**Bench-top flow-through water chiller**

**Who and why**
- Keepers of aquaria and laboratory tanks, fresh water or sea water, whose tanks get too warm.
- They already own a pump. They want a box that cools what the pump sends through it and holds a set temperature.

**Performance**
- At least 500 W of cooling with 25 °C water in a 30 °C room.
- At most 360 W drawn at 230 V.
- Water at 10 to 30 °C, 800 to 2,000 L/h, up to 0.4 bar.

**Size and mass**
- At most 310 wide, 480 deep and 500 mm high, without cord and hoses.
- At most 22 kg dry. It is lifted by its housing.

**Must fit**
- Hoses of 16 and 19 mm bore.
- A standard detachable mains cord (IEC 60320 C13).
- A heater and a UV lamp, sold later as options, each with a G1 (ISO 228) connection.

**Use and service**
- Hoses come off without draining the tank.
- The user clears dust monthly, without tools.
- A general electrician can replace a failed fan.
- Indoor use, IP20.

**Business**
- 4,000 a year.
- Factory cost at most 380 euro. Tooling pays back within three years.

**The maker**
- A small maker of refrigeration appliances.
- Flame work is allowed only in one separate bay. The assembly line has hand tools only.
- Its tube bender can chamfer tube ends at 45° only.

**Design reasoning**

**500 W of cooling from 360 W of mains**

Thermoelectric modules have no refrigerant, but at this temperature difference they draw at least as much power as they move. That is 500 W or more, so they fail the input limit. On ratings a compressor circuit passes: a bought 1/5 hp hermetic unit takes 270 W and two fans 20 W each, 310 W together. I choose R134a because it does not burn, and the cabinet also holds relays and a mains switch.

At the limits, 500 + 360 = 860 W must leave with the air. Two 120 mm fans deliver 160 m³/h each in free air. I allow half of that behind filter, fins and grille, so 160 m³/h together. The air then warms by 860 / 51 W/K = 17 K, to 47 °C, just below an estimated condensing temperature of 52 °C. One fan would give 34 K and 64 °C, which cannot work.

**Stacking instead of spreading**

The condenser is about 240 mm wide over its bends and the compressor 150 mm. Side by side they need 390 mm, and 310 is allowed. So the condenser lies flat on the base and the compressor stands on a steel frame above it. Air enters under the base, rises through filter and fins, passes the compressor and leaves at the rear.

The condenser has 93 aluminium fins of 250 x 50 mm at 2 mm pitch. Less the tube holes, both sides give 93 x 2 x 0.0115 = 2.1 m². At 25 bar the 8 x 0.9 mm copper hairpins carry 2.5 x 6.2 / 1.8 = 8.6 MPa.

**A frame of water round the fans**

The exchanger and the fans both want the rear wall. A plain vessel with the fans behind it would add their 38 mm to the depth. That makes 470 mm, just inside the limit, but the vessel would stand in the air stream. I make the vessel a rectangular frame, 220 x 310 mm, and put both fans in its window.

A wall in the top channel separates the two necks. Apart from a little that slips through an air bleed in this wall, water must go down one column, across the bottom and up the other. The refrigerant runs the opposite way.

The vessel is polypropylene, moulded in two pieces and welded on a hot plate. Its side walls span 52 mm and are 3.0 mm thick at the weld. At 0.4 bar they see 0.04 x 52² / (2 x 3.0²) = 6 MPa. Bead foam shells lag the vessel, since it is colder than the cabinet air.

**Sea water on one side, refrigerant on the other**

Copper would corrode in sea water and harm the animals, and stainless steel may pit. That leaves titanium. The cost limit rules out a welded titanium exchanger, so I wind one 5 x 0.5 mm tube into two coils. There are 26.5 turns of 96 mm and 0.17 m across the bottom, 2.7 m in all, or 0.043 m². At 13 bar the tube sees 1.3 x 4 / 1 = 5 MPa.

No joint lies in the water. The tails leave through two glands with O-rings. Each tail is chamfered 0.3 mm, so its tip is 4.4 mm and enters the ring's 4.6 mm bore. Our bender cuts only 45°, steeper than an O-ring likes, so the ring is greased and slides on with only a slight stretch. It is squeezed only in the gland.

**No flame on the line**

Titanium cannot be torch-brazed to copper, and foam and plastic surround the coil. Bought lock-ring connectors, rated 50 bar, are pressed on instead. Copper is brazed to copper earlier, in the flame bay, as one cooling unit. This unit slides back onto the coil's tails.

The compressor moves on rubber grommets. Its suction pipe therefore runs in a deep loop, about 480 mm along its corners, instead of straight to the coil.

**Hoses off, tank still full**

Each of the two hose ports has a shut-off valve with a stepped nipple for both hose sizes. Inside it a hollow plug turns a rubber pad over the nipple's bore. A quarter-ring lug on the body and another under the knob leave 360 − 90 − 90 = 180° of travel. One ring nut holds each valve on its G1 neck and lets it swivel. The same nut closes the two option ports over plugs.

The narrowest bore is about 12.3 mm. At 2,000 L/h the water runs at 4.7 m/s there, a velocity head of 0.11 bar. The two valves, each with a sharp turn, together lose at least twice that.

**A cover that lifts off without wires**

If the controls hung in the cover, every repair would pull on the harness. Two steel struts hold the panel on the compressor frame instead, and a cable support braces it to the fan panel. The cover lifts away round it. The fans are screwed on from the rear and come out that way, the upper one first, with the refrigerant circuit closed.

The grip recess is a separate piece, fitted from inside, whose flange bears under the cover's roof. Four screws tie cover to base. If they share 22 kg evenly, each carries 54 N. They also keep live parts behind a tool.

**Tools that 4,000 a year can pay for**

Three years make 12,000 units. Even an assumed 60,000 euro for the cover's mould is 5 euro each, so housing, vessel and valve parts are injection moulded. That asks for even walls, draft and rounded corners. Mains-side housings are flame-retardant ABS; wetted mouldings are mostly polypropylene.

Frame, end plates, struts and cable support are laser cut and folded from galvanised sheet, which needs no dies. Gaskets and films are cut on steel-rule dies. To save tools and set-ups, one hairpin serves ten places, one return bend nine, one end plate both sides and one ring nut four ports.

Compressor, drier, fans, connectors, mains inlet, transformer and probes are bought.

**Order of assembly**

1. Expand and braze the condenser, mount frame and compressor, and braze the pipes.
2. Put the coil in the vessel, weld the lid (off the line, since this takes a machine), close the glands, add foam, fan panel and fans. Screw this into the base.
3. Slide the cooling unit onto the coil's tails and screw it down. Press the rings, leak test, evacuate and charge. A flameless seal for the charging tube is still to be chosen.
4. Fit inlet, transformer, panel and wiring, and test the earth.
5. Lower the cover. Add valves, filter and cord.

**Check against the brief**

- Cooling, 500 W: to be tested. With refrigerant 11 K below the water, the coil must pass 500 / (0.043 x 11) = about 1,060 W/m²K.
- Input, 360 W: 320 W at most on ratings. The compressor's input and cooling at 14 °C evaporating and 52 °C condensing aren't shown; its maker's curves must give them.
- Size: met. Width is 276 mm over the screw heads, depth 439 mm with the nipples turned to the rear, height 451 mm.
- Mass, 22 kg: met. 18 kg is specified; the pieces add up to 19.4 kg with 1.5 kg of water in the vessel, so 17.9 kg dry, to be weighed.
- Lifting by the housing: to be tested at full mass.
- Water, 0.4 bar: not shown. Polypropylene creeps, so its strength under 6 MPa for years has to be worked out; the weld's life is to be tested. The pressure loss at 2,000 L/h must be calculated and tested; above 0.4 bar the valves' bores must grow.
- Water temperature and sea water: titanium, plastics and EPDM suit both; running at 10 and 30 °C is to be tested.
- Hoses and mains cord: met. Barbs of 17 and 20.2 mm suit bores of 16 and 19 mm; a C14 inlet takes the cord.
- Heater and UV lamp: G1 ports and board headers are there. Under the edge of the cover's well the ports have only 12 mm of headroom, so the options' heads must be drawn, the well changed if they foul it, and the fit tested.
- Hoses off without draining: met if each valve is shut and unscrewed with its hose; a hose pulled off its nipple could empty the tank. The valves' tightness is to be tested.
- Dust: met. The filter pulls out at the front.
- Fan replacement: partly shown. The base's rim stands 18 mm higher than the lower fan's edge, so that fan is lifted into the upper one's place and then drawn out. Both fans share one harness; a plug at each must be added.
- IP20: grille slots are 6.5 mm high; to be tested.
- Cost and three-year tooling payback: not costed; pieces and moulds must be quoted. Shared pieces, folded sheet, bought units and the plain coil serve it.

Weak spots still open: the knob must turn more easily than the valve swivels; I estimate 0.65 against 1.15 N m, to be tested; if it doesn't, the pad's lip must be eased. The 45° chamfer relies on grease and care, so a water leak test of each vessel must be added.

**A stopped pump goes unnoticed**

Nothing senses water flow: if the pump fails or the valves stay shut, ice can burst the vessel beside mains parts, and the later heater can run dry in a plastic vessel and start a fire. This need is missed. Before release, a flow switch must be added that cuts compressor and heater, and the pressure loss must be tested with it. Three things have to be worked out: a place in the water's way where sea water can't reach the contacts, the flow at which it cuts, and its input on the control board. It must stay closed at 800 L/h, which is only 0.45 m/s in the 25 mm necks. The model still lacks this switch.

design.py (build123d, millimetres) builds the pieces and their assembly, and ends with product, the parts list, where each made piece names the folder of its shop programs. Its other words: bodies: what moves as one, the first standing still; joins: how the copies of a body hold; joints: a tree, each at 0 in the pose drawn; after: joints that move first; holds_by: the pair that keeps a setting, or hand, or load; stops: copies that meet at the end of a range; followers: pushed along until they touch; cables: drawn only; order: each copy with the way it comes from, and how far; show: about six seconds of the product at work; comes_out: pulls right out; along: threaded on before the wire is fixed; limbs: a latch, tab or flap that bends as part of its piece; yearly: how many are made in a year; spec: the ratings, loads, sizes and flows of such a product; harnesses: wires and cables with their ends, holds and runs, cut to length; fills: oil, gas, sand, potting or vacuum in a vessel, not drawn. Part 1 of 3:

FILE: design.py
"""Flow-through water chiller: R134a, 600 W, titanium coil, two shut-off valves."""
import math
from functools import cache

from build123d import *


SIDES = (-1, 1)
UP = (Align.CENTER, Align.CENTER, Align.MIN)
WALL, DRAFT = 3, 1
ROOT_R, THIN_ROOT_R, RIB_R = WALL / 2, 1.2, 0.8  # inside corners of walls, of thinner walls, and of ribs and bosses
SHUT_OFF = 3  # least draft where a mould's steel shuts on steel
PILOT, PILOT_L, CLEAR, BOSS_D = 3.3, 15, 4.5, 8.5  # for 4.2 tapping screws

# Cover
WIDTH, DEPTH, SKIRT_Z, TOP_Z, LEAN = 270, 432, 64, 399, 1.8
BOW_R, CORNER_R, SHOULDER_R, BROW_R, BROW_BOW_R = 900, 38, 23, 8, 1500
CROWN_R, TAIL_R, CROWN_Y = 2500, 450, 80
BROW = Plane(Location((0, -208.4, 300), (68, 0, 0)))  # the sloping upper front
PANEL_TILT = 50
PANEL = Plane(Location((0, -180, 334.5), (PANEL_TILT, 0, 0)))  # the floor of the grip recess
BADGE, BADGE_SEAT, SPRUE_D = (44, 16, 6), Plane(Location((0, 0, TOP_Z - 2), (2, 0, 0))), 4.5
WELL_L, WELL_W, WELL_Z, WELL_R = 154, 58, 370, 1
NOTCH_LOW, NOTCH_HIGH, NOTCH_Z = 53, 43, 80
SLOT, SLOT_PITCH, SLOT_COUNT, GRILLE_Z = (22, 6.5), (25, 9), (5, 24), 192
SNAP_YS, SNAP_Z, SNAP_L = (-130, 130), 70, 16
COVER_SCREWS = [Plane((s * (WIDTH / 2 - 0.6), y, SKIRT_Z + 8), z_dir=(s, 0, 0)) for s in SIDES for y in (-95, 95)]
LAP, LAP_RISE, FLANGE_T, GLUE_GAP = 6, 2, 2, 0.1  # the surround's flange behind the cover, widest at the top

# Control panel. Outlines: half width, top at middle and side, bottom at side and middle, corner radius
SEAM = (87.4, 46.6, 45.4, -21, -39.5, 10)
MOUTH = (84, 92.2, 91.2, 24.6, 6.7, 8)
RECESS = (79.5, 42.3, 40.5, -18.5, -33.5, 7)
BEZEL = (73.5, 40, 34.5, -19, -32, 10)
CARRIER = (88, 54, 44, -19, -38, 8)
FACE_N, FACE_T, SPACER_T, FILM_T, BOARD_N, BOARD_T, SEAT_N = -3.5, 2, 0.1, 0.15, -12.9, 1.6, -20.5
CARRIER_N, PANEL_SEAL, APRON_V, APRON_L = -5.7, 4, -39.5, 12
APRON = Plane(Location((0, APRON_V, CARRIER_N), (90 - PANEL_TILT, 0, 0)))  # hangs plumb before the board's lower edge
KEYS, KEY, KEY_TRAVEL = [(u, -10.5) for u in (-27.2, -16, -4.8, 28.5)], 8, 0.25
PLUNGER_D, PLUNGER_HEAD, PLUNGER_TOP, SWITCH_LEGS, KEY_PLAY = 3.5, 2.4, 7.3, (6.5, 4.5), 0.4
KEY_RELIEF, KEY_RELIEF_H, KEY_RELIEF_RISE = 18, 0.6, 1
LAMPS = [(-24, 19.5), (-8, 19.5), (28.5, 19.5)]
DISPLAY_AT, DIGIT_W, DIGIT_H = (-16, 5.5), 10.2, 13.6
BOARD_W, BOARD_LOW, BOARD_HIGH = 134, -43, 40
BOARD_HOLES = [(-60, 31.5), (60, 31.5), (-60, -10.5), (-36, 1), (12, -10.5), (55, -10.5)]
STRUT_X, STRUT_W, STRUT_ZS, STRUT_VS, BRIDGE_V = 80, 24, (84, 101), (2, 22), 47

# Base and filter
FOOT_H, FLOOR_Z, RIM_Z, RIM_IN, TRAY_IN, SUMP_Y = 3, 47, 78, 3.3, 6, 117.6
LEG_X, LEG_Y = 111, -140
FASCIA_Y, FILTER_W, FILTER_T, MESH_T = -188, 176, 3, 0.4

# Condenser and frame
TUBE_D, TUBE_WALL, TUBE_PITCH, TUBES, PIPE_D, PIPE_WALL, PIPE_R = 8, 0.9, 25, 10, 6, 0.8, 12
FIN_T, FIN_PITCH, FINS, FIN_Y, FIN_Z = 0.15, 2, 93, -40, 76
FIN_L, FIN_SPAN = TUBES * TUBE_PITCH, (FINS - 1) * FIN_PITCH + FIN_T
TUBE_YS = [FIN_Y + (k - (TUBES - 1) / 2) * TUBE_PITCH for k in range(TUBES)]
FILTER_END = FIN_Y + FIN_L / 2 + 2
PRONG_X, PRONG_W, NUB_Y = FILTER_W / 2 - 2.5, 3, FILTER_END + 19  # the filter's detent
LOW_ROW, TOP_ROW = (FIN_Z + s * TUBE_PITCH / 2 for s in SIDES)
SHEET, DECK_T, BEND_R = 1.5, 2, 2
PLATE_X, SOCKET_X, SCREW_X, DECK_X, RETURN_X, RISER_X, LOOP_X = 93, 94, 103, 110, 120, 117, 106
DECK_Z, DECK_FRONT, DECK_REAR = 114, -177, 94
FOOT_YS, DECK_YS = (FIN_Y - 137, FIN_Y + 137), (FIN_Y - 100, FIN_Y + 100)
POT_Y, POT_A, POT_B, POT_H, MOUNT_H = -5, 75, 95, 170, 20
POT_FOOT_T, FOOT_HOLE, BUSH_D, BUSH_L, WASHER_T, RING_T, NUT_H = 2, 16, 9, 27, 1.5, 0.8, 4.6
POT_Z = DECK_Z + MOUNT_H + POT_FOOT_T
MOUNTS = [(50.8 * a, POT_Y + 82.5 * b) for a in SIDES for b in SIDES]  # the usual 4 x 6.5 inch compressor foot
DISCHARGE, SUCTION, POT_PROBE = (84, -40, 190), (65, 255), (LOOP_X - (PIPE_D + TUBE_D) / 2, -40, 215)
TRANSFORMER, TRANSFORMER_PITCH, EARTH = (30, -150), 54, (-55, -150)
INLET = Plane((-122.5, -86.5, 151), (0, 0, 1), (-1, 0, 0))
INLET_CUT, INLET_T, SOCKET_V, SWITCH_V = (27.5, 47.5), 2, -13.5, 14  # snap-in IEC 60320 C14 module
INLET_YS = [INLET.origin.Y + 26 * s for s in SIDES]
INLET_SCREWS = [(x, y, DECK_Z + foot) for x, foot in ((-88, 3), (-SCREW_X, 3.15)) for y in INLET_YS]
TABS = {"l": (-7, SOCKET_V - 2), "n": (7, SOCKET_V - 2), "pe": (0, SOCKET_V + 2),  # IEC 60320 C14: facing the pins, earth up, live is left
        "l_in": (-4, SWITCH_V - 3.5), "n_in": (4, SWITCH_V - 3.5), "l_out": (-4, SWITCH_V + 3.5), "n_out": (4, SWITCH_V + 3.5)}
TIE_ZS, CORD_PLUG_L = (195, 240), 48

# Exchanger and fans
PORT_X, PORT_Y, PORT_Z = 35.5, 163, 403.5
G1, G1_PITCH, NECK_BORE = 33.25, 2.309, 25  # G1 pipe thread, ISO 228
VESSEL_W, VESSEL_LOW, VESSEL_TOP, VESSEL_WALL = 220, 22, 332, 3.5
VESSEL_FRONT, WELD_Y, VESSEL_REAR, COLUMN_X, SPARE_Z = 129, 182, 188, 87.5, 355
FOAM_W, FOAM_FRONT, FOAM_REAR, FOAM_TOP = 238, 122, 195, 338
FAN, FAN_T, FAN_PITCH, FAN_BORE, FANS_Z, FAN_LEAD = 120, 38, 105, 115, 180, (-56, 37)
FAN_ZS = [FANS_Z + s * FAN / 2 for s in SIDES]
COIL_D, COIL_R, COIL_PITCH, COIL_TURNS, COIL_Z, COIL_END = 5, 15, 20, 13.25, 40, 88
TAIL_CHAMFER, RELIEF_W, RELIEF_H = 0.3, 14, 1.5
GLAND_X, GLAND_Y, GLAND_Z, GLAND_D = COLUMN_X + COIL_R, 116, COIL_Z + COIL_PITCH * COIL_TURNS, 14
HEADER_Z, HANGER_X, PROBE_X, PROBE_L, PROBE_CAP, POCKET_L = 319, 25, -55, 45, 20, 18
PROBE_DEPTH = PROBE_L + FOAM_FRONT - VESSEL_FRONT
COLLAR_D, COLLAR_Z, RIB, RIB_PITCH, FAN_BOSS_L = 44, WELL_Z - WALL - 1.6, (2.2, 230), 18, 12
PANEL_FEET, BRIDGE_Y, BRIDGE_Z = [(40 * s, 106) for s in SIDES], 112.5, 350
SEAL_T, SEAL_GAP = 8, 5.4
CAPILLARY_D, CAPILLARY_R, CAPILLARY_PITCH, CAPILLARY_TURNS = 2.2, 27, 2.5, 7.25
CAPILLARY_Y, COUPLING_L, COUPLING_D, SOCKET_L, LAGGING_T = 5, 30, 12, 12, 6
DRIER_D, DRIER_L, DRIER_TIE_Y = 19, 90, -105
TIE_STRAP, TIE_HEAD, TIE_HOLE, EYE_T = (3.6, 1.2), (6.4, 8.8, 4.6), 4.4, 1.8
DRIER_X, DRIER_Y = GLAND_X - CAPILLARY_PITCH * CAPILLARY_TURNS, -55  # its outlet
DRIER_Z = DECK_Z + (DRIER_D + TIE_STRAP[1] + TIE_HEAD[0]) / 2
TIE_EYE = (DRIER_X - DRIER_D / 2 - TIE_HEAD[2] - TIE_HOLE, DRIER_TIE_Y)
PIPE_END, CAPILLARY_START, THIN_WALL = COIL_END - COUPLING_L + 2 * SOCKET_L, DRIER_Y - 14, 0.5

# Valve, from the top of its port; drawn open
BODY_R, NIPPLE_Z, NIPPLE_L, BODY_TOP, KNOB_R, KNOB_Z = 12.2, 22.5, 60, 44.5, 16.5, 35
SEAT_Z, SEAT_D, SEAT_TAPER, STEM_SEAL_Z, PORT_SEAL_Z = 12, 17.7, 0.6, 35, -7.3
WAY_D, DRIVE_AF, LUG_H, PAD_Y = 12.4, 10.5, 4.2, 3.5
LARGE_NUT, SMALL_NUT, HOSE_NUT_L = (22, 32.5, 19, 20.2), (19, 28, 40, 17), 16.5  # thread, outside, distance from the axis, barb

# Pipes: corners of the centre line, diameter, wall, bend radius
HALF = TUBE_PITCH / 2
HAIRPIN = ([(SOCKET_X + 8, -HALF, 0), (-112, -HALF, 0), (-112, HALF, 0), (SOCKET_X + 8, HALF, 0)], TUBE_D, TUBE_WALL, HALF)
RETURN_BEND = ([(SOCKET_X, -HALF, 0), (RETURN_X, -HALF, 0), (RETURN_X, HALF, 0), (SOCKET_X, HALF, 0)], PIPE_D, PIPE_WALL, HALF)
DISCHARGE_PIPE = ([DISCHARGE, (LOOP_X, *DISCHARGE[1:]), (LOOP_X, DISCHARGE[1], 280), (LOOP_X, TUBE_YS[0], 280),
                   (RISER_X, TUBE_YS[0], TOP_ROW), (SOCKET_X, TUBE_YS[0], TOP_ROW)], PIPE_D, PIPE_WALL, PIPE_R)
LIQUID_PIPE = ([(SOCKET_X, TUBE_YS[0], LOW_ROW), (RISER_X, TUBE_YS[0], LOW_ROW), (RISER_X, -174, DRIER_Z), (DRIER_X, -158, DRIER_Z),
                (DRIER_X, DRIER_Y - DRIER_L + 10, DRIER_Z)], PIPE_D, PIPE_WALL, PIPE_R)
SUCTION_PIPE = ([(-GLAND_X, y, z) for y, z in (  # a deep loop, so that the compressor can move on its grommets
    (PIPE_END, GLAND_Z), (-35, GLAND_Z), (-35, 140), (SUCTION[0], 140), (SUCTION[0], SUCTION[1] - 20))], TUBE_D, PIPE_WALL, 20)


def upright(y):
    """The plane across the product at y: sketches are in x and z, and extrude toward the front."""
    return Plane.XZ.offset(-y)


def turned(*profile):
    with BuildPart() as body:
        with BuildSketch(Plane.XZ):
            Polygon(*profile, align=None)
        revolve(axis=Axis.Z)
    return body.part


def ring(outside, bore, height):
    return turned((bore / 2, 0), (outside / 2, 0), (outside / 2, height), (bore / 2, height))


def post(d, height, draft=DRAFT):
    return turned((0, 0), (d / 2, 0), (d / 2 - abs(height) * math.tan(math.radians(draft)), height), (0, height))


def boss(d, height):
    """A post with a rounded root."""
    with BuildPart() as body:
        add([post(d, height), post(d + 2 * RIB_R, -math.copysign(RIB_R, height), 0)])
        fillet(body.edges().filter_by(GeomType.CIRCLE).filter_by(Edge.is_interior), RIB_R)
    return body.part


def tube(path, d, wall):
    with BuildPart() as body:
        with BuildSketch(Plane(path @ 0, z_dir=path % 0)):
            Circle(d / 2)
            Circle(d / 2 - wall, mode=Mode.SUBTRACT)
        sweep(path=path)
    return body.part


def pipe(corners, d, wall, radius):
    with BuildLine() as path:
        FilletPolyline(*corners, radius=radius)
    return tube(path.wire(), d, wall)


def folded(plane, corners, thickness, width):
    """A bent strip: the corners of its middle line in the plane, its width across the plane."""
    with BuildPart() as strip:
        with BuildSketch(plane.offset(-width / 2)):
            with BuildLine():
                FilletPolyline(*corners, radius=BEND_R + thickness / 2)
            trace(line_width=thickness)
        extrude(amount=width, dir=plane.z_dir)
    return strip.part


def winding(centre, radius, pitch, turns, left=False):
    """The turns of a coil about the z of centre, from its x; 12 degrees at each end are left for the blend into the legs."""
    with BuildLine() as line:
        whole = Helix(pitch, pitch * turns, radius, lefthand=left).edge()
    ease, count = 12 / 360 / turns, round(turns)
    marks = [ease + (1 - 2 * ease) * k / count for k in range(count + 1)]
    return [centre * whole.trim(a, b) for a, b in zip(marks, marks[1:])]


def blended(*runs):
    with BuildLine() as path:
        add(runs[0])
        for before, after in zip(runs, runs[1:]):
            Spline(before[-1] @ 1, after[0] @ 0, tangents=(before[-1] % 1, after[0] % 0))
            add(after)
    return path.wire()


def plan(inset):
    """The outline of cover and base, bowed at both ends."""
    with BuildSketch() as outline:
        Rectangle(WIDTH - 2 * inset, DEPTH + 10)
        for s in SIDES:
            with Locations((0, s * (DEPTH / 2 - BOW_R))):
                Circle(BOW_R - inset, mode=Mode.INTERSECT)
        fillet(outline.vertices(), CORNER_R - inset)
    return outline.sketch


def shield(sizes, grow=0):
    """The arched outline of the control panel and of what frames it."""
    half, top, top_side, low_side, low, radius = (v + grow * s for v, s in zip(sizes, (1, 1, 1, -1, -1, 1)))
    with BuildSketch() as outline:
        with BuildLine():
            ThreePointArc((half, top_side), (0, top), (-half, top_side))
            Line((-half, top_side), (-half, low_side))
            ThreePointArc((-half, low_side), (0, low), (half, low_side))
            Line((half, low_side), (half, top_side))
        make_face()
        fillet(outline.vertices(), radius)
    return outline.sketch


def notch(gap):
    """The step in the cover's front edge, which the filter's grip fills."""
    with BuildSketch() as outline:
        half = [(70, SKIRT_Z - 5), (70, SKIRT_Z - gap), (NOTCH_LOW - gap, SKIRT_Z - gap), (NOTCH_HIGH - gap, NOTCH_Z - gap)]
        Polygon(*half, *[(-x, z) for x, z in half[::-1]], align=None)
        fillet(outline.vertices().filter_by_position(Axis.X, -60, 60), 7)
    return outline.sketch


# ---- Housing

@cache
def hood(inset):
    with BuildPart() as body:
        with BuildSketch(Plane.XY.offset(SKIRT_Z)):
            add(plan(inset))
        extrude(amount=TOP_Z - SKIRT_Z + 10, taper=LEAN)
        with BuildSketch(Plane((0, CROWN_Y, TOP_Z - CROWN_R), (0, 1, 0), (1, 0, 0.1))):  # the top rises to its crown and falls behind it
            with BuildLine():
                front = CenterArc((0, 0), CROWN_R - inset, 90, 8)
                tail = CenterArc((0, CROWN_R - TAIL_R), TAIL_R - inset, 70, 20)
                Polyline(front @ 1, front @ 1 - Vector(0, TOP_Z), tail @ 0 - Vector(0, TOP_Z), tail @ 0)
            make_face()
        revolve(axis=Axis((0, 0, TOP_Z - CROWN_R), (0, 1, 0)), revolution_arc=12, mode=Mode.INTERSECT)
        fillet([e for e in body.edges() if TOP_Z - 40 < e.center().Z < TOP_Z - inset - 1], SHOULDER_R - inset)
        with Locations(BROW.offset(-BROW_BOW_R)):
            Cylinder(BROW_BOW_R - inset, 900, rotation=(90, 0, 0), mode=Mode.INTERSECT)
        fillet(body.faces().sort_by_distance(PANEL.origin)[0].edges(), BROW_R - inset)
    return body.part


@cache
def hood_with_well(inset):
    with BuildPart() as body:
        add(hood(inset))
        with BuildSketch(Plane((0, PORT_Y, WELL_Z - inset))):
            SlotOverall(WELL_L + 2 * inset, WELL_W + 2 * inset)
        extrude(amount=40, taper=-3, mode=Mode.SUBTRACT)
        fillet([e for e in body.edges(Select.NEW) if e.bounding_box().min.Z > WELL_Z + 5], ROOT_R if inset else 4)
        fillet(body.faces().sort_by_distance((0, PORT_Y, WELL_Z))[0].edges(), WELL_R + inset)
    return body.part


def panel_opening(grow=0):
    with BuildPart() as opening:
        for n in (-20, 60):
            with BuildSketch(PANEL.offset(n)):
                add(shield(SEAM, grow - n * math.tan(math.radians(1.5))))
        loft(ruled=True)
    return opening.part


def make_cover():
    with BuildPart() as cover:
        add(hood_with_well(0))
        with BuildSketch(Plane((0, PORT_Y - WELL_W / 2 - 3.5, TOP_Z - 5))):  # finger lip at the well
            RectangleRounded(72, 4, 1.9)
        extrude(amount=3.4, taper=5)
        add(hood_with_well(WALL), mode=Mode.SUBTRACT)
        add(panel_opening(), mode=Mode.SUBTRACT)
        with BuildSketch(BADGE_SEAT):
            RectangleRounded(BADGE[0] + 0.6, BADGE[1] + 0.6, BADGE[2] + 0.3)
        extrude(amount=2, mode=Mode.SUBTRACT)
        with Locations(BADGE_SEAT.origin):  # where the sprue is drilled off
            add(turned((0, 1), (SPRUE_D / 2, 1), (SPRUE_D / 2, 0), (0, -0.3 * SPRUE_D)), mode=Mode.SUBTRACT)
        with Locations(*[(s * PORT_X, PORT_Y, WELL_Z) for s in SIDES]):
            Cylinder(G1 / 2 + 0.5, 10, mode=Mode.SUBTRACT)
        with BuildSketch(upright(10 - DEPTH / 2)):
            add(notch(0))
        extrude(amount=15, mode=Mode.SUBTRACT)
        with BuildSketch(upright(DEPTH / 2)):  # air grille
            with Locations((0, GRILLE_Z)), GridLocations(*SLOT_PITCH, *SLOT_COUNT):
                Rectangle(*SLOT)
        extrude(amount=20, mode=Mode.SUBTRACT)
        with BuildSketch(INLET):  # window for inlet and switch
            RectangleRounded(33, 54, 3)
        extrude(amount=15, mode=Mode.SUBTRACT)
        with Locations(*[(0, y, SNAP_Z - 0.2) for y in SNAP_YS]):  # catches
            Box(WIDTH + 2, SNAP_L + 1, 5, align=UP, mode=Mode.SUBTRACT)
        with Locations(*COVER_SCREWS):
            add([post(9.5, 1, 0), post(CLEAR, -4, 0)], mode=Mode.SUBTRACT)
    return cover.part


def scoop(wall):
    """The grip recess, or with a wall its back."""
    with BuildPart() as body:
        with BuildSketch(PANEL.offset(-wall)):
            add(shield(RECESS, 0.8 * wall))
        with BuildSketch(BROW.offset(0.3 - wall / 2)):
            add(shield(MOUTH, 0.8 * wall))
        loft(ruled=True)
        if not wall:
            fillet(body.faces().sort_by_distance(PANEL.origin)[0].edges(), THIN_ROOT_R)
    return body.part


def make_panel_surround():
    """Fitted from inside: when the chiller is lifted by the recess, the flange bears on the cover's roof."""
    with BuildPart() as behind:
        add(hood(WALL + GLUE_GAP + FLANGE_T))
        add(scoop(WALL), mode=Mode.SUBTRACT)
        fillet(behind.edges(Select.NEW), THIN_ROOT_R)
    with BuildPart() as recess:
        add(hood(0) & panel_opening(-GLUE_GAP))
        add(hood(WALL + GLUE_GAP) & Pos(PANEL.y_dir * LAP_RISE) * panel_opening(LAP))
        add(behind.part, mode=Mode.SUBTRACT)
        add(scoop(0), mode=Mode.SUBTRACT)
    with BuildPart() as surround:
        add(PANEL.to_local_coords(recess.part))
        with BuildSketch(Plane.XY.offset(1)):
            add(shield(BEZEL))
        extrude(amount=-5, mode=Mode.SUBTRACT)
    return surround.part


def make_badge():
    with BuildPart() as badge:
        with BuildSketch():
            RectangleRounded(*BADGE)
        extrude(amount=1.5)
    return badge.part


def slab(inset, z, height, draft):
    """The plan from z over a height, drawn in by the draft."""
    with BuildPart() as body:
        for rise in (0, height):
            with BuildSketch(Plane.XY.offset(z + rise)):
                add(plan(inset + abs(rise) * math.tan(math.radians(draft))))
        loft(ruled=True)
    return body.part


def tray(inset):
    """The base's pan with its two front legs and the sump in which the exchanger stands."""
    under = FLOOR_Z - WALL + inset
    with BuildPart() as body:
        with Locations((0, 0, under)):
            Box(WIDTH + 40, DEPTH + 100, 30, align=UP)
        with BuildSketch(Plane.XY.offset(under)):
            with Locations(*[(s * (LEG_X + 10), LEG_Y) for s in SIDES]):
                RectangleRounded(50 - 2 * inset, 40 - 2 * inset, 8 - inset)
            with Locations((0, SUMP_Y + inset)):
                Rectangle(WIDTH, 110, align=(Align.CENTER, Align.MIN))
        extrude(amount=FOOT_H + inset - under, taper=1.5)
        add(slab(TRAY_IN + inset, SKIRT_Z, -SKIRT_Z, 1.5), mode=Mode.INTERSECT)
        fillet(body.edges().filter_by(Edge.is_interior), ROOT_R + inset)
        fillet(body.edges().filter_by_position(Axis.Z, 0, FLOOR_Z - 10), ROOT_R + WALL - inset)
    return body.part


def band(outer, inner, z, height, outer_draft, inner_draft):
    """A wall that follows the plan between two insets."""
    with BuildPart() as wall:
        add(slab(outer, z, height, outer_draft))
        add(slab(inner, z, height, inner_draft), mode=Mode.SUBTRACT)
    return wall.part


def cover_pilots():
    """The pilot of each screw, and under it a pin that cores out the pillar's root."""
    return [pin for seat in COVER_SCREWS
            for pin in (seat.offset(-2) * post(PILOT + 0.15, -PILOT_L, 0.6), Pos(0, 0, -6.1) * (seat.offset(-2) * post(3.6, -5)))]


def pillar_cores():
    return [Pos(seat.offset(-10.5).origin.X, seat.origin.Y, FLOOR_Z - WALL) * post(4.5, 23.5, 0.6) for seat in COVER_SCREWS]


def filter_slot():
    with BuildPart() as slot:  # too narrow for a finger
        with BuildSketch(Plane((0, -DEPTH / 2, FLOOR_Z - WALL))):
            Rectangle(FILTER_W + 1.5, 40)
        extrude(amount=WALL + FILTER_T + 0.4, taper=SHUT_OFF)
    return slot.part


def make_base():
    bosses = [(x, y, FLOOR_Z - WALL) for x, y in PANEL_FEET + [(s * SCREW_X, y) for s in SIDES for y in FOOT_YS]]
    with BuildPart() as base:
        add(band(0, WALL, SKIRT_Z, FLOOR_Z - SKIRT_Z, 2, -DRAFT))  # skirt
        with BuildSketch(Plane.XY.offset(SKIRT_Z)):
            add(plan(1.5))
        extrude(amount=-WALL)
        split(bisect_by=upright(FASCIA_Y), keep=Keep.BOTTOM)
        with BuildSketch(Plane.XY.offset(SKIRT_Z)):
            add(plan(RIM_IN - 0.1))
        extrude(amount=-WALL)
        add(tray(0))
        add(tray(WALL), mode=Mode.SUBTRACT)
        add(band(RIM_IN, RIM_IN + WALL, SKIRT_Z, RIM_Z - SKIRT_Z, LEAN, -DRAFT))  # rim inside the cover
        with BuildSketch(*[upright(y) for y in SNAP_YS]):  # barbs
            x = WIDTH / 2 - RIM_IN
            Polygon((x - 1, SNAP_Z), (x + 0.8, SNAP_Z), (x + 0.7, SNAP_Z + 1), (x - 1, SNAP_Z + 5), align=None)
            mirror(about=Plane.YZ)
        extrude(amount=SNAP_L / 2, both=True)
        for z, inset in ((FLOOR_Z, 11), (SKIRT_Z, 8)):  # pillars for the cover's screws, cored from below
            with BuildSketch(Plane.XY.offset(z)), Locations(*[tuple(seat.offset(-inset).origin)[:2] for seat in COVER_SCREWS]):
                Rectangle(8, BOSS_D + 1)
            extrude(amount=RIM_Z - 1.5 - z, taper=DRAFT)
        add(cover_pilots() + pillar_cores(), mode=Mode.SUBTRACT)
        with BuildSketch(Plane((0, DEPTH / 2, SKIRT_Z))), GridLocations(FAN_PITCH, 1, 2, 1):  # ways for a driver to the lowest fan screws
            Rectangle(10, 30)
        extrude(amount=RIM_Z - SKIRT_Z, taper=-DRAFT, mode=Mode.SUBTRACT)
        with Locations((0, FOAM_REAR + 4, FOOT_H)), GridLocations(60, 1, 2, 1):  # the sump's drains
            add(post(4, WALL), mode=Mode.SUBTRACT)
        with BuildSketch(Plane((0, FIN_Y, FLOOR_Z))):  # air intake
            with GridLocations(42, 41, 4, 6):
                RectangleRounded(37, 36, 3)
        extrude(amount=-WALL, mode=Mode.SUBTRACT)
        with BuildSketch(Plane.XY.offset(FLOOR_Z)):  # the filter's guides, stop and detent posts
            with Locations((0, FIN_Y - 2)), GridLocations(FILTER_W + 2.6, 1, 2, 1):
                Rectangle(2, FIN_L + 4)
            with Locations((0, FILTER_END + 1)):
                Rectangle(FILTER_W - 20, 2)
            with Locations(*[(s * (PRONG_X - 3.9), NUB_Y - 2.6) for s in SIDES]):
                Circle(2)
        extrude(amount=FILTER_T + 0.5, taper=DRAFT)
        add(filter_slot(), mode=Mode.SUBTRACT)
        with Locations(*bosses):
            add(post(BOSS_D, WALL - PILOT_L))
            with Locations((0, 0, WALL)):
                add(post(PILOT + 0.1, -PILOT_L, 0.6), mode=Mode.SUBTRACT)
    return base.part


def make_filter_mesh():
    with BuildPart() as mesh:
        with Locations((0, FIN_Y, FLOOR_Z + FILTER_T - MESH_T)):
            Box(FILTER_W - 6, FIN_L - 2, MESH_T, align=UP)  # the weave is left out
    return mesh.part


def make_air_filter():
    top = SKIRT_Z - 0.3
    with BuildPart() as grip:
        add(band(0, 2.8, top, 20, LEAN, -DRAFT))
        with BuildSketch(upright(FASCIA_Y)):
            add(notch(0.4))
        extrude(amount=40, mode=Mode.INTERSECT)
    with BuildPart() as frame:
        add(band(0, 2.8, top, FLOOR_Z - top, 2, 2))  # fascia
        split(bisect_by=Plane(Location((0, FASCIA_Y - 0.3, FLOOR_Z), (90 + DRAFT, 0, 0))), keep=Keep.TOP)
        add(grip.part)
        with BuildSketch(Plane.XY.offset(FLOOR_Z)):  # frame
            with Locations((0, FILTER_END)):
                Rectangle(FILTER_W, DEPTH, align=(Align.CENTER, Align.MAX))
            add(plan(2), mode=Mode.INTERSECT)
            with Locations((0, FIN_Y)), GridLocations(84, 82, 2, 3):
                RectangleRounded(79, 77, 3, mode=Mode.SUBTRACT)
        extrude(amount=FILTER_T)
        fillet(frame.edges().filter_by(Edge.is_interior).sort_by(SortBy.LENGTH)[-1], RIB_R)  # more would sink the fascia
        with BuildSketch(Plane.XY.offset(FLOOR_Z + FILTER_T)):  # spring prongs, clear of the floor
            with Locations((0, FILTER_END)), GridLocations(2 * PRONG_X, 1, 2, 1):
                Rectangle(PRONG_W, NUB_Y + 2 - FILTER_END, align=(Align.CENTER, Align.MIN))
            with Locations(*[(s * (PRONG_X - 1), NUB_Y) for s in SIDES]):
                Circle(1.7)
        extrude(amount=0.4 - FILTER_T)
        with BuildSketch(Plane((0, 10 - DEPTH / 2, FLOOR_Z))):  # finger pull
            SlotOverall(70, 2.4)
        extrude(amount=-7, taper=DRAFT)
        fillet(frame.edges(Select.LAST).group_by(Axis.Z)[-1], RIB_R)
        add(make_filter_mesh(), mode=Mode.SUBTRACT)
    return frame.part


# ---- Control panel

def make_bezel():
    back = FACE_N - FACE_T
    with BuildPart() as bezel:
        with BuildSketch(Plane.XY.offset(CARRIER_N)):  # carrier behind the cover; it roofs the whole board
            add(shield(CARRIER))
            Rectangle(BOARD_W + 6, -APRON_V, align=(Align.CENTER, Align.MAX))
        extrude(amount=-FACE_T)
        with BuildSketch(APRON):
            Rectangle(BOARD_W + 6, APRON_L, align=(Align.CENTER, Align.MAX))
        extrude(amount=-1.8)
        fillet(bezel.edges().sort_by_distance(APRON.origin - (0, 0, FACE_T))[0], THIN_ROOT_R)
        fillet(bezel.edges().sort_by_distance(APRON.origin)[0], THIN_ROOT_R + FACE_T)
        for n, top, grow, mode in ((CARRIER_N, FACE_N, -0.4, Mode.ADD), (CARRIER_N - FACE_T, back, -0.4 - FACE_T, Mode.SUBTRACT)):
            with BuildSketch(Plane.XY.offset(n)):  # step, round which the gasket lies
                add(shield(BEZEL, grow))
            extrude(amount=top - n, mode=mode)
        fillet(bezel.edges(Select.LAST).group_by(Axis.Z)[-1], THIN_ROOT_R)
        for steps, mode in ((((0, -0.4), (1.9, -2.4), (2.5, -3.6)), Mode.ADD), (((0, -6.6), (1.9, -5.8), (2.5, -4.8)), Mode.SUBTRACT)):
            for rise, grow in steps:  # raised bead; its flank centres the panel in the surround
                with BuildSketch(Plane.XY.offset(FACE_N + rise)):
                    add(shield(BEZEL, grow))
            loft(ruled=True, mode=mode)
        with BuildSketch(Plane.XY.offset(back)):
            with Locations(DISPLAY_AT):
                Rectangle(3 * DIGIT_W + 0.6, DIGIT_H + 0.6)
            with Locations(*KEYS):
                RectangleRounded(KEY, KEY, 2)
            with Locations(*LAMPS):
                Circle(2)
        extrude(amount=FACE_T, mode=Mode.SUBTRACT)
        with BuildSketch(Plane((0, KEY_RELIEF_RISE, FACE_N))), Locations(*KEYS):  # reliefs, over which film and spacer flex
            RectangleRounded(KEY_RELIEF, KEY_RELIEF, 3)
        extrude(amount=-KEY_RELIEF_H, mode=Mode.SUBTRACT)
        with Locations(*[(u, v, back) for u, v in BOARD_HOLES]):
            add(boss(6.2, BOARD_N - back))
        with Locations(*[(u, v, BOARD_N) for u, v in BOARD_HOLES]):
            add(post(2.35, 8.4, 0.6), mode=Mode.SUBTRACT)
        with Locations((0, BRIDGE_V, back), *[(s * STRUT_X, v, back) for s in SIDES for v in STRUT_VS]):
            add([post(BOSS_D, -FACE_T), Pos(0, 0, CARRIER_N - FACE_N) * boss(BOSS_D, SEAT_N - CARRIER_N + FACE_T)])
            add(post(PILOT - 0.1, SEAT_N - back, -0.6), mode=Mode.SUBTRACT)
    return bezel.part


def make_panel_gasket():
    with BuildPart() as gasket:  # closed cells; drawn free, the surround squeezes it by a third
        with BuildSketch():
            add(shield(BEZEL, PANEL_SEAL))
            add(shield(BEZEL, -0.3), mode=Mode.SUBTRACT)
        extrude(amount=PANEL_SEAL)
    return gasket.part


def make_key_film():
    """One closed skin over keys, lamps and display."""
    with BuildPart() as film:
        with BuildSketch():
            add(shield(BEZEL, -6.8))
        extrude(amount=FILM_T)
    return film.part


def make_film_spacer():
    """Adhesive on both faces: it seals the film to the bezel and leaves it free to flex over the keys."""
    with BuildPart() as spacer:
        with BuildSketch():
            add(shield(BEZEL, -6.8))
            with Locations(DISPLAY_AT):
                RectangleRounded(3 * DIGIT_W, DIGIT_H, 1.5, mode=Mode.SUBTRACT)
            with Locations(*LAMPS):
                Circle(2, mode=Mode.SUBTRACT)
            with Locations(*KEYS):
                RectangleRounded(KEY, KEY, 2, mode=Mode.SUBTRACT)
        extrude(amount=SPACER_T)
    return spacer.part


def make_key():
    """Lies on the head of its switch, at z = 0, and is pressed through the film."""
    face = FACE_N - BOARD_N - PLUNGER_TOP
    flange = Plane.XY.offset(face - FACE_T - KEY_PLAY)
    with BuildPart() as key:
        with BuildSketch(flange):
            RectangleRounded(KEY + 2, KEY + 1.5, 2)
        extrude(amount=-1.2)
        with BuildSketch(flange):
            RectangleRounded(KEY - 0.5, KEY - 0.5, 1.8)
        extrude(amount=KEY_PLAY + FACE_T)
        fillet(key.edges().group_by(Axis.Z)[-1], 0.5)
        with BuildSketch():
            Rectangle(PLUNGER_HEAD + 0.3, PLUNGER_HEAD + 0.3)
        extrude(amount=-2, mode=Mode.SUBTRACT)
    return key.part


def make_switch_plunger():
    with BuildPart() as plunger:
        with Locations((0, 0, 2.5 + KEY_TRAVEL)):
            Cylinder(PLUNGER_D / 2, 1.55, align=UP)
            Box(PLUNGER_HEAD, PLUNGER_HEAD, PLUNGER_TOP - 2.5 - KEY_TRAVEL, align=UP)
    return plunger.part


def make_key_switch():
    with BuildPart() as switch:
        Box(6, 6, 3.5, align=UP)
        with Locations((0, 0, 2.5)):
            Cylinder(PLUNGER_D / 2 + 0.1, 1, align=UP, mode=Mode.SUBTRACT)
        with Locations((0, 0, -3.5)), GridLocations(*SWITCH_LEGS, 2, 2):
            Box(0.55, 0.7, 4.8, align=UP)
    return switch.part


def make_control_board():
    with BuildPart() as board:
        with BuildSketch():
            with Locations((0, (BOARD_LOW + BOARD_HIGH) / 2)):
                Rectangle(BOARD_W, BOARD_HIGH - BOARD_LOW)
            with Locations(*BOARD_HOLES):
                Circle(1.6, mode=Mode.SUBTRACT)
            with Locations(*KEYS), GridLocations(*SWITCH_LEGS, 2, 2):
                Circle(0.55, mode=Mode.SUBTRACT)
        extrude(amount=BOARD_T)
    return board.part


def make_segments():
    with BuildPart() as segments:
        with BuildSketch(Plane.XY.offset(FACE_N - BOARD_N)), GridLocations(DIGIT_W, 1, 3, 1):
            with Locations((-0.7, -4.5), (0, 0), (0.7, 4.5)):
                Rectangle(3.6, 1.2)
            with Locations((-0.35, -2.25), (0.35, 2.25)), GridLocations(5.3, 1, 2, 1):
                Rectangle(1.2, 4, rotation=-9)
            with Locations((3.9, -4.6)):
                Circle(0.6)
        extrude(amount=-1)
    return segments.part


def make_display():
    with BuildPart() as display:
        Box(16, DIGIT_H - 1, 3, align=UP)  # spacer; the pins through it are left off
        with Locations((0, 0, FACE_N - BOARD_N - 7)):
            Box(3 * DIGIT_W, DIGIT_H, 7, align=UP)
        add(make_segments(), mode=Mode.SUBTRACT)
    return display.part


def behind_panel(v, thickness=SHEET):
    """y and z of the middle of a sheet that lies on the bezel's bosses."""
    return tuple(PANEL.from_local_coords((0, v, SEAT_N - thickness / 2)))[1:]


def make_strut():
    web, edge = DECK_FRONT - DECK_T / 2, (STRUT_W - DECK_T) / 2
    knee = behind_panel((web - behind_panel(0, DECK_T)[0]) / PANEL.y_dir.Y, DECK_T)
    low, high = STRUT_ZS[0] - 10, knee[1] - 8
    with BuildPart() as strut:
        add(folded(Plane.YZ, [(web, low), knee, behind_panel(STRUT_VS[1] + 8, DECK_T)], DECK_T, 15))
        add(folded(Plane.XY.offset((low + high) / 2), [(-edge, web - 12), (-edge, web), (edge, web), (edge, web - 12)], DECK_T, high - low))
        with Locations(*[PANEL * Pos(0, v, SEAT_N) for v in STRUT_VS]):
            Cylinder(CLEAR / 2, 5, mode=Mode.SUBTRACT)
        with BuildSketch(upright(web)), Locations(*[(0, z) for z in STRUT_ZS]):  # slots: the panel is set to a gauge that stands on the base's ledge
            SlotCenterToCenter(4, CLEAR + 0.5, rotation=90)
        extrude(amount=DECK_T, both=True, mode=Mode.SUBTRACT)
    return strut.part


def make_cable_support():
    knee, rear = behind_panel(BRIDGE_V + 13), BRIDGE_Y - SHEET / 2
    with BuildPart() as support:
        add(folded(Plane.YZ, [behind_panel(BRIDGE_V - 6.5), knee, (rear, knee[1]), (rear, BRIDGE_Z - 8)], SHEET, 20))
        for place, d in ((upright(rear) * Pos(0, BRIDGE_Z), PILOT), (PANEL * Pos(0, BRIDGE_V, SEAT_N), CLEAR)):
            with Locations(place):
                Cylinder(d / 2, 5, mode=Mode.SUBTRACT)
    return support.part


# ---- Refrigeration

def make_fin_pack():
    with BuildPart() as pack:  # the stacked fins are one piece
        with Locations(*[(0, 0, k * FIN_PITCH) for k in range(FINS)]):
            Box(FIN_L, 2 * TUBE_PITCH, FIN_T, align=UP)
        with GridLocations(TUBE_PITCH, TUBE_PITCH, TUBES, 2):  # collars, into which the tubes are expanded
            Cylinder(TUBE_D / 2 + FIN_T, FIN_SPAN, align=UP)
            Cylinder(TUBE_D / 2, FIN_SPAN, align=UP, mode=Mode.SUBTRACT)
    return pack.part


def make_end_plate():
    web, low, high = PLATE_X + SHEET / 2, FLOOR_Z + SHEET / 2, DECK_Z - DECK_T - SHEET / 2
    with BuildPart() as plate:
        add(folded(Plane.XZ, [(DECK_X, low), (web, low), (web, high - 6)], SHEET, FOOT_YS[1] - FOOT_YS[0] + 14))
        add(folded(Plane.XZ, [(web, FIN_Z), (web, high), (DECK_X, high)], SHEET, FIN_L - 30))
        with Locations(Plane.YZ.offset(web) * Pos(0, FIN_Z)), GridLocations(TUBE_PITCH, TUBE_PITCH, TUBES, 2):
            Cylinder(TUBE_D / 2, 5, mode=Mode.SUBTRACT)
        for ys, z, d in ((FOOT_YS, low, CLEAR), (DECK_YS, high, PILOT), ([2 * FIN_Y - y for y in INLET_YS], high, CLEAR + 1)):
            with Locations(*[(SCREW_X, y - FIN_Y, z) for y in ys]):
                Cylinder(d / 2, 5, mode=Mode.SUBTRACT)
    return plate.part


def make_compressor_frame():
    front, rear, top, low = DECK_FRONT + DECK_T / 2, DECK_REAR - DECK_T / 2, DECK_Z - DECK_T / 2, FLOOR_Z + 5
    pilots = [TIE_EYE] + [at[:2] for at in INLET_SCREWS] + [(TRANSFORMER[0] + s * TRANSFORMER_PITCH / 2, TRANSFORMER[1]) for s in SIDES]
    with BuildPart() as frame:
        add(folded(Plane.YZ, [(front, low), (front, top), (rear, top), (rear, low)], DECK_T, 2 * PLATE_X - 1))
        with BuildSketch(Plane((0, FIN_Y, DECK_Z))):
            RectangleRounded(2 * DECK_X, FIN_L - 30, 3)
        extrude(amount=-DECK_T)
        with BuildSketch(Plane.XY.offset(DECK_Z)):
            for xs, y, w, h in (([0], POT_Y + 2.5, 162, 123), ([0], -125.5, 82, 25), ([-72, 72], -125.5, 22, 25)):  # air windows
                with Locations(*[(x, y) for x in xs]):
                    RectangleRounded(w, h, 8)
            for places, d in ((MOUNTS, 6.6), (pilots, PILOT), ([EARTH] + [(s * SCREW_X, y) for s in SIDES for y in DECK_YS], CLEAR)):
                with Locations(*places):
                    Circle(d / 2)
        extrude(amount=-DECK_T, mode=Mode.SUBTRACT)
        with Locations(*[upright(front) * Pos(s * STRUT_X, z) for s in SIDES for z in STRUT_ZS]):
            Cylinder(PILOT / 2, 5, mode=Mode.SUBTRACT)
    return frame.part


def make_hairpin():
    return pipe(*HAIRPIN)


def make_return_bend():
    return pipe(*RETURN_BEND)


def make_discharge_pipe():
    return pipe(*DISCHARGE_PIPE)


def make_liquid_pipe():
    return pipe(*LIQUID_PIPE)


def make_suction_pipe():
    return pipe(*SUCTION_PIPE)


def make_sleeve():
    """From the coupling to the compressor's shell; it stretches over the stub."""
    first, *corners, _ = SUCTION_PIPE[0]
    return pipe([Vector(first) - (0, SOCKET_L, 0), *corners, (-GLAND_X, *SUCTION), (-66, *SUCTION)], TUBE_D + 2 * LAGGING_T, LAGGING_T - 0.05, SUCTION_PIPE[3])


def make_coupling_sleeve():
    """Covers a coupling and the coil's tail as far as the gland nut."""
    return ring(COUPLING_D + 2 * LAGGING_T, COUPLING_D + 0.1, GLAND_Y - 2.5 - PIPE_END + SOCKET_L)


def make_capillary():
    riser = CAPILLARY_Y + CAPILLARY_R
    with BuildLine() as inlet:
        Line((DRIER_X, CAPILLARY_START, DRIER_Z), (DRIER_X, CAPILLARY_Y - 2, DRIER_Z))
    with BuildLine() as outlet:
        FilletPolyline((GLAND_X, riser, DRIER_Z + CAPILLARY_R + 2), (GLAND_X, riser, GLAND_Z), (GLAND_X, PIPE_END, GLAND_Z), radius=PIPE_R)
    centre = Plane((DRIER_X, CAPILLARY_Y, DRIER_Z + CAPILLARY_R), (0, 0, -1), (1, 0, 0))
    turns = winding(centre, CAPILLARY_R, CAPILLARY_PITCH, CAPILLARY_TURNS)
    return tube(blended(inlet.wire().order_edges(), turns, outlet.wire().order_edges()), CAPILLARY_D, THIN_WALL)


def make_evaporator():
    """One titanium tube: down the right column, along the bottom channel and up the left column."""
    down = winding(Plane((COLUMN_X, PORT_Y, GLAND_Z), (1, 0, 0), (0, 0, -1)), COIL_R, COIL_PITCH, COIL_TURNS, left=True)
    up = winding(Plane((-COLUMN_X, PORT_Y, COIL_Z), (0, 1, 0), (0, 0, 1)), COIL_R, COIL_PITCH, COIL_TURNS)
    with BuildLine():
        inlet = Line((GLAND_X, COIL_END, GLAND_Z), (GLAND_X, PORT_Y - 3, GLAND_Z))
        across = Line((COLUMN_X - 3, PORT_Y + COIL_R, COIL_Z), (3 - COLUMN_X, PORT_Y + COIL_R, COIL_Z))
        outlet = Line((-GLAND_X, PORT_Y - 3, GLAND_Z), (-GLAND_X, COIL_END, GLAND_Z))
    with BuildPart() as coil:
        add(tube(blended([inlet], down, [across], up, [outlet]), COIL_D, THIN_WALL))
        # Lead-ins: each tip is smaller than the bore of its O-ring, which slides on with silicone grease and is squeezed only in the gland
        chamfer(coil.edges().group_by(Axis.Y)[0].sort_by(SortBy.LENGTH)[-2:], TAIL_CHAMFER)  # 45 degrees for the 15 of ISO 3601-2
    return coil.part


def coupling(pipe_d):
    """A steel ring pressed over each end swages the brass body into its tube and stays to keep the grip; an insert backs the titanium."""
    r, shoulder = COUPLING_D / 2, COUPLING_L - SOCKET_L
    with BuildPart() as body:  # drawn closed and as one piece
        add(turned((0, 0), (r - 1, 0), (r, 1), (r, SOCKET_L), (r - 1, SOCKET_L), (r - 1, SOCKET_L + 1), (r, SOCKET_L + 1), (r, COUPLING_L / 2), (0, COUPLING_L / 2)))
        mirror(about=Plane.XY.offset(COUPLING_L / 2))
        add([post(pipe_d, SOCKET_L, 0), Pos(0, 0, SOCKET_L) * post(3.5, shoulder, 0),
             Pos(0, 0, shoulder) * ring(COIL_D, COIL_D - 2 * THIN_WALL - 0.1, SOCKET_L)], mode=Mode.SUBTRACT)
    return body.part


def make_suction_coupling():
    return coupling(TUBE_D)


def make_capillary_coupling():
    return coupling(CAPILLARY_D)


def make_drier():
    a, b, r, top = CAPILLARY_D / 2 + 0.05, PIPE_D / 2 + 0.05, DRIER_D / 2, DRIER_L
    return turned((a, 0), (a + 1, 0), (a + 1, 9), (r, 19), (r, top - 19), (b + 1, top - 9), (b + 1, top), (b, top),
                  (b, top - 10), (r - 0.8, top - 19.5), (r - 0.8, 19.5), (a, 10))


def make_drier_tie():
    """Closed round the drier, whose axis is y; the back of its screw eye seats on the frame."""
    r, (width, t), (head_l, head_w, head_h), hole = DRIER_D / 2, TIE_STRAP, TIE_HEAD, TIE_HOLE
    with BuildPart() as strap:
        with Locations((-r - t / 2, 0, -r - head_h / 2)):
            Box(head_l, head_w, head_h)
            fillet(strap.edges().filter_by(Axis.Z), head_l / 5)
            fillet(strap.faces().sort_by(Axis.Z)[0].edges(), t / 3)
            Box(2 * t, width + 0.6, head_h, mode=Mode.SUBTRACT)
            Box(t, width, head_h)  # the tail, cut flush
        with BuildSketch(Plane.XZ):
            for size, mode in ((r + t, Mode.ADD), (r, Mode.SUBTRACT)):
                Circle(size, mode=mode)
                Rectangle(size, size, align=Align.MAX, mode=mode)
        extrude(amount=width / 2, both=True)
        with BuildSketch(Plane((-r - t / 2 - head_l / 2, 0, -r - head_h - hole), (0, 1, 0), (1, 0, 0))):
            Circle(hole)
            Rectangle(1.4 * hole, hole + 1, align=(Align.CENTER, Align.MIN))
            Circle(hole / 2, mode=Mode.SUBTRACT)
        extrude(amount=EYE_T)
    return strap.part


def make_damping_putty():
    with BuildPart() as putty:  # the capillary's turns are pressed into it
        Box(GLAND_X - DRIER_X + 5, 20, DRIER_Z - DECK_Z, align=UP)
    return putty.part


def make_compressor():
    with BuildPart() as compressor:
        with BuildSketch(Plane((0, POT_Y, POT_Z))):
            RectangleRounded(2 * POT_A, 2 * POT_B, POT_A - 1)
        extrude(amount=POT_H)
        fillet(compressor.edges().group_by(Axis.Z)[0] + compressor.edges().group_by(Axis.Z)[-1], 42)
        with BuildSketch(Plane((0, POT_Y, POT_Z + 95))):  # weld between the shells
            SlotOverall(2 * POT_B + 4, 2 * POT_A + 4, rotation=90)
        extrude(amount=5)
        with BuildSketch(Plane.XY.offset(POT_Z)):  # foot plate
            with Locations((0, POT_Y)):
                Rectangle(70, 160)
            with Locations(*[(0, y) for _, y in MOUNTS[:2]]):
                SlotOverall(130, 28)
            with Locations(*MOUNTS):
                Circle(FOOT_HOLE / 2, mode=Mode.SUBTRACT)
        extrude(amount=-POT_FOOT_T)
        with BuildSketch(upright(POT_Y - POT_B + 20)):  # cover over terminals, starter and overload
            with Locations((0, POT_Z + 62)):
                RectangleRounded(62, 56, 5)
        extrude(amount=45)
        with Locations(Plane(DISCHARGE, z_dir=(1, 0, 0))):
            add(turned((0, -35), (4, -35), (4, 8), (3.05, 8), (3.05, 0), (2.2, 0), (2.2, -20), (0, -20)))
        y, z = SUCTION
        add(pipe([(-GLAND_X, y, z - 30), (-GLAND_X, y, z), (-45, y, z)], 10, 0.95, SUCTION_PIPE[3]))
        with Locations(Plane((55, 55, 215), z_dir=(1, 0, 0))):  # charging tube, sealed
            add(turned((0, 0), (3, 0), (3, 42), (0.5, 50), (0, 50)))
    return compressor.part


def make_probe():
    """The steel cap, and the sleeve over the start of the lead."""
    return turned((0, 0), (3, 0), (3, PROBE_CAP), (2.4, PROBE_CAP + 1), (2.4, PROBE_L), (0, PROBE_L))


def probe_well():
    return post(6.2, PROBE_DEPTH, -0.6)


def make_probe_potting():
    return probe_well() - make_probe()


def make_probe_pocket():
    return ring(TUBE_D, TUBE_D - 2 * TUBE_WALL, POCKET_L)


def make_mount_rubber():
    """A hollow grommet, buttoned into the compressor's foot. The bolt clamps only its bush; bush and washer limit the travel."""
    waist, top = FOOT_HOLE / 2, MOUNT_H + POT_FOOT_T
    return turned((7.5, 0), (12, 0), (12, MOUNT_H), (waist, MOUNT_H), (waist, top), (waist + 1.5, top), (waist - 0.5, BUSH_L - 1),
                  (BUSH_D / 2, BUSH_L - 1), (BUSH_D / 2, MOUNT_H - 4), (7.5, MOUNT_H - 7))


# ---- Exchanger and fans

def vessel_outline(grow):
    with BuildSketch() as outline:
        with Locations((0, (VESSEL_LOW + VESSEL_TOP) / 2)):
            RectangleRounded(VESSEL_W + 2 * grow, VESSEL_TOP - VESSEL_LOW + 2 * grow, 5.5 + grow)
        with Locations((0, FANS_Z)):
            RectangleRounded(FAN + 12 - 2 * grow, 2 * FAN + 12 - 2 * grow, 8 - grow, mode=Mode.SUBTRACT)
    return outline.sketch


def water_room(y, depth, inset=0):
    """The way of the water round the frame, parted between the two necks; from y forward."""
    with BuildPart() as room:
        with BuildSketch(upright(y)):
            add(vessel_outline(0.3 - VESSEL_WALL - inset))
            with Locations((0, HEADER_Z)):
                Rectangle(2.6 + 2 * inset, 40, mode=Mode.SUBTRACT)
        extrude(amount=depth, taper=0.6)
    return room.part


def neck(top):
    """A port with a G1 thread, from the middle of the vessel's top wall."""
    low = VESSEL_TOP - 2
    return turned((0, low), (15.3, low), (15.3, top - 37 if top > WELL_Z else low + 3), (G1 / 2, max(top - 35, low + 6)), (G1 / 2, top), (0, top))

def neck_bores():
    with BuildPart() as bores:
        for x, top in ((PORT_X, PORT_Z), (COLUMN_X, SPARE_Z)):
            with Locations(*[(s * x, PORT_Y, top) for s in SIDES]):
                add(post(NECK_BORE + 0.1, VESSEL_TOP - 6 - top, 0.55))
                add(post(NECK_BORE + 1.2, -2, 20))  # lead-in for the O-ring
    return bores.part


def coil_ribs(wall_y):
    """Two ribs along each column; those of vessel and lid together cradle nearly every turn of the coil."""
    with BuildPart() as ribs:
        with BuildSketch(upright(wall_y)), Locations(*[(s * COLUMN_X, FANS_Z) for s in SIDES]), GridLocations(RIB_PITCH, 1, 2, 1):
            Rectangle(*RIB)
        extrude(amount=wall_y - PORT_Y, taper=0.6)
        with Locations(*[(s * COLUMN_X, PORT_Y) for s in SIDES]):
            Cylinder(COIL_R + COIL_D / 2 + 0.05, VESSEL_TOP, align=UP, mode=Mode.SUBTRACT)
    return ribs.part


def make_vessel():
    front = upright(VESSEL_FRONT)
    with BuildPart() as vessel:
        for y in (VESSEL_FRONT, WELD_Y):
            with BuildSketch(upright(PORT_Y)):
                add(vessel_outline(0))
            extrude(amount=PORT_Y - y, taper=0.6)
        add(water_room(WELD_Y, WELD_Y - VESSEL_FRONT - VESSEL_WALL), mode=Mode.SUBTRACT)
        add(coil_ribs(VESSEL_FRONT + VESSEL_WALL))
        with BuildSketch(upright(WELD_Y)), Locations((0, VESSEL_TOP - VESSEL_WALL - 2)):  # bleeds air from the inlet side to the outlet
            Rectangle(6, 3)
        extrude(amount=6, taper=DRAFT, mode=Mode.SUBTRACT)
        for x, top in ((PORT_X, PORT_Z), (COLUMN_X, SPARE_Z)):
            with Locations(*[(s * x, PORT_Y) for s in SIDES]):
                add(neck(top))
        with Locations(*[(s * PORT_X, PORT_Y, COLLAR_Z) for s in SIDES]):  # collars, on whose gaskets the cover's well is sealed
            add(turned((0, -3.2), (COLLAR_D / 2, -2.6), (COLLAR_D / 2, 0), (0, 0)))
        add(neck_bores(), mode=Mode.SUBTRACT)
        with Locations(*[upright(GLAND_Y) * Pos(s * GLAND_X, GLAND_Z) for s in SIDES]):  # glands, M14 x 1.5
            add(post(GLAND_D, GLAND_Y - VESSEL_FRONT, 0))
            add(post(COIL_D + 0.6, GLAND_Y - VESSEL_FRONT - VESSEL_WALL, 0.55), mode=Mode.SUBTRACT)
            add(post(COIL_D + 3.2, -2.6, 0), mode=Mode.SUBTRACT)
        with Locations(*[front * Pos(s * HANGER_X, HEADER_Z) for s in SIDES]):
            add([post(BOSS_D, VESSEL_FRONT - FOAM_FRONT), post(BOSS_D, -11)])
        with Locations(*[upright(FOAM_FRONT) * Pos(s * HANGER_X, HEADER_Z) for s in SIDES]):
            add(post(PILOT + 0.1, -PILOT_L, 0.6), mode=Mode.SUBTRACT)
        with Locations(front * Pos(PROBE_X, HEADER_Z)):  # in the incoming water; it takes the probe and as much again of its lead
            add(post(10.5, -PROBE_DEPTH - 2, 0.6))
            add(Pos(0, 0, -PROBE_DEPTH) * probe_well(), mode=Mode.SUBTRACT)
    return vessel.part


def make_vessel_lid():
    with BuildPart() as lid:
        with BuildSketch(upright(WELD_Y)):
            add(vessel_outline(-0.2))
        extrude(amount=WELD_Y - VESSEL_REAR, taper=DRAFT)
        add(water_room(WELD_Y, 1.5, 0.15))  # tongue
        add(water_room(WELD_Y - 1.5, WELD_Y - 1.5 - VESSEL_REAR + VESSEL_WALL, 1.4), mode=Mode.SUBTRACT)
        add(coil_ribs(VESSEL_REAR - VESSEL_WALL))
    return lid.part


def make_gland_nut():
    with BuildPart() as nut:
        with BuildSketch(Plane.XY.offset(-9)):
            RegularPolygon(9.5, 6, major_radius=False)
        extrude(amount=11.5, taper=DRAFT)
        add(post(GLAND_D, -9, 0), mode=Mode.SUBTRACT)
        Cylinder(COIL_D / 2 + 0.15, 10, mode=Mode.SUBTRACT)
    return nut.part


def neck_beds():
    with BuildPart() as beds, Locations(*[(s * x, PORT_Y, VESSEL_TOP - 1) for s in SIDES for x in (PORT_X, COLUMN_X)]):
        Cylinder(G1 / 2 + 0.2, 10, align=UP)
    return beds.part


def seal_land():
    """Follows the bow of the cover, and below it that of the base."""
    with BuildPart() as land:
        add([slab(WALL + SEAL_GAP, SKIRT_Z + 1, 270, LEAN), slab(TRAY_IN + WALL + 0.8, SKIRT_Z + 1, -25, 1.5)])
        with BuildSketch(upright(FOAM_REAR - 2)), Locations((0, FANS_Z)):
            RectangleRounded(FAN + 27, 2 * FAN + 27, 6)
        extrude(amount=-20, taper=3, mode=Mode.INTERSECT)
    return land.part


def insulation(face_y, vessel_y):
    with BuildPart() as shell:
        with BuildSketch(upright(PORT_Y)):
            with Locations((0, FOOT_H + WALL)):
                Rectangle(FOAM_W, FOAM_TOP - FOOT_H - WALL, align=(Align.CENTER, Align.MIN))
        extrude(amount=PORT_Y - face_y, taper=DRAFT)
        if face_y > PORT_Y:
            fillet(shell.edges().group_by(Axis.Y)[-1].sort_by(SortBy.LENGTH)[-2:], 17)
            add(seal_land())
        with BuildSketch(upright(PORT_Y)):
            add(vessel_outline(0.1))
            with Locations((0, VESSEL_LOW)):  # clears the gate marks of vessel and lid
                RectangleRounded(RELIEF_W, 2 * RELIEF_H, 1)
        extrude(amount=PORT_Y - vessel_y, taper=0.6, mode=Mode.SUBTRACT)
        with BuildSketch(upright(PORT_Y)), Locations((0, FANS_Z)):
            RectangleRounded(FAN + 1, 2 * FAN + 1, 3)
        extrude(amount=math.copysign(50, PORT_Y - face_y), taper=-0.6, mode=Mode.SUBTRACT)
        add(neck_beds(), mode=Mode.SUBTRACT)
    return shell.part


def make_front_insulation():
    with BuildPart() as shell:
        add(insulation(FOAM_FRONT, VESSEL_FRONT))
        for xs, z, d in (((-GLAND_X, GLAND_X), GLAND_Z, 23), ((-HANGER_X, HANGER_X), HEADER_Z, 9.5), ([PROBE_X], HEADER_Z, 6.5)):
            with Locations(*[upright(VESSEL_FRONT) * Pos(x, z) for x in xs]):
                add(post(d, 10, -DRAFT), mode=Mode.SUBTRACT)
    return shell.part


def make_rear_insulation():
    return insulation(FOAM_REAR, VESSEL_REAR)
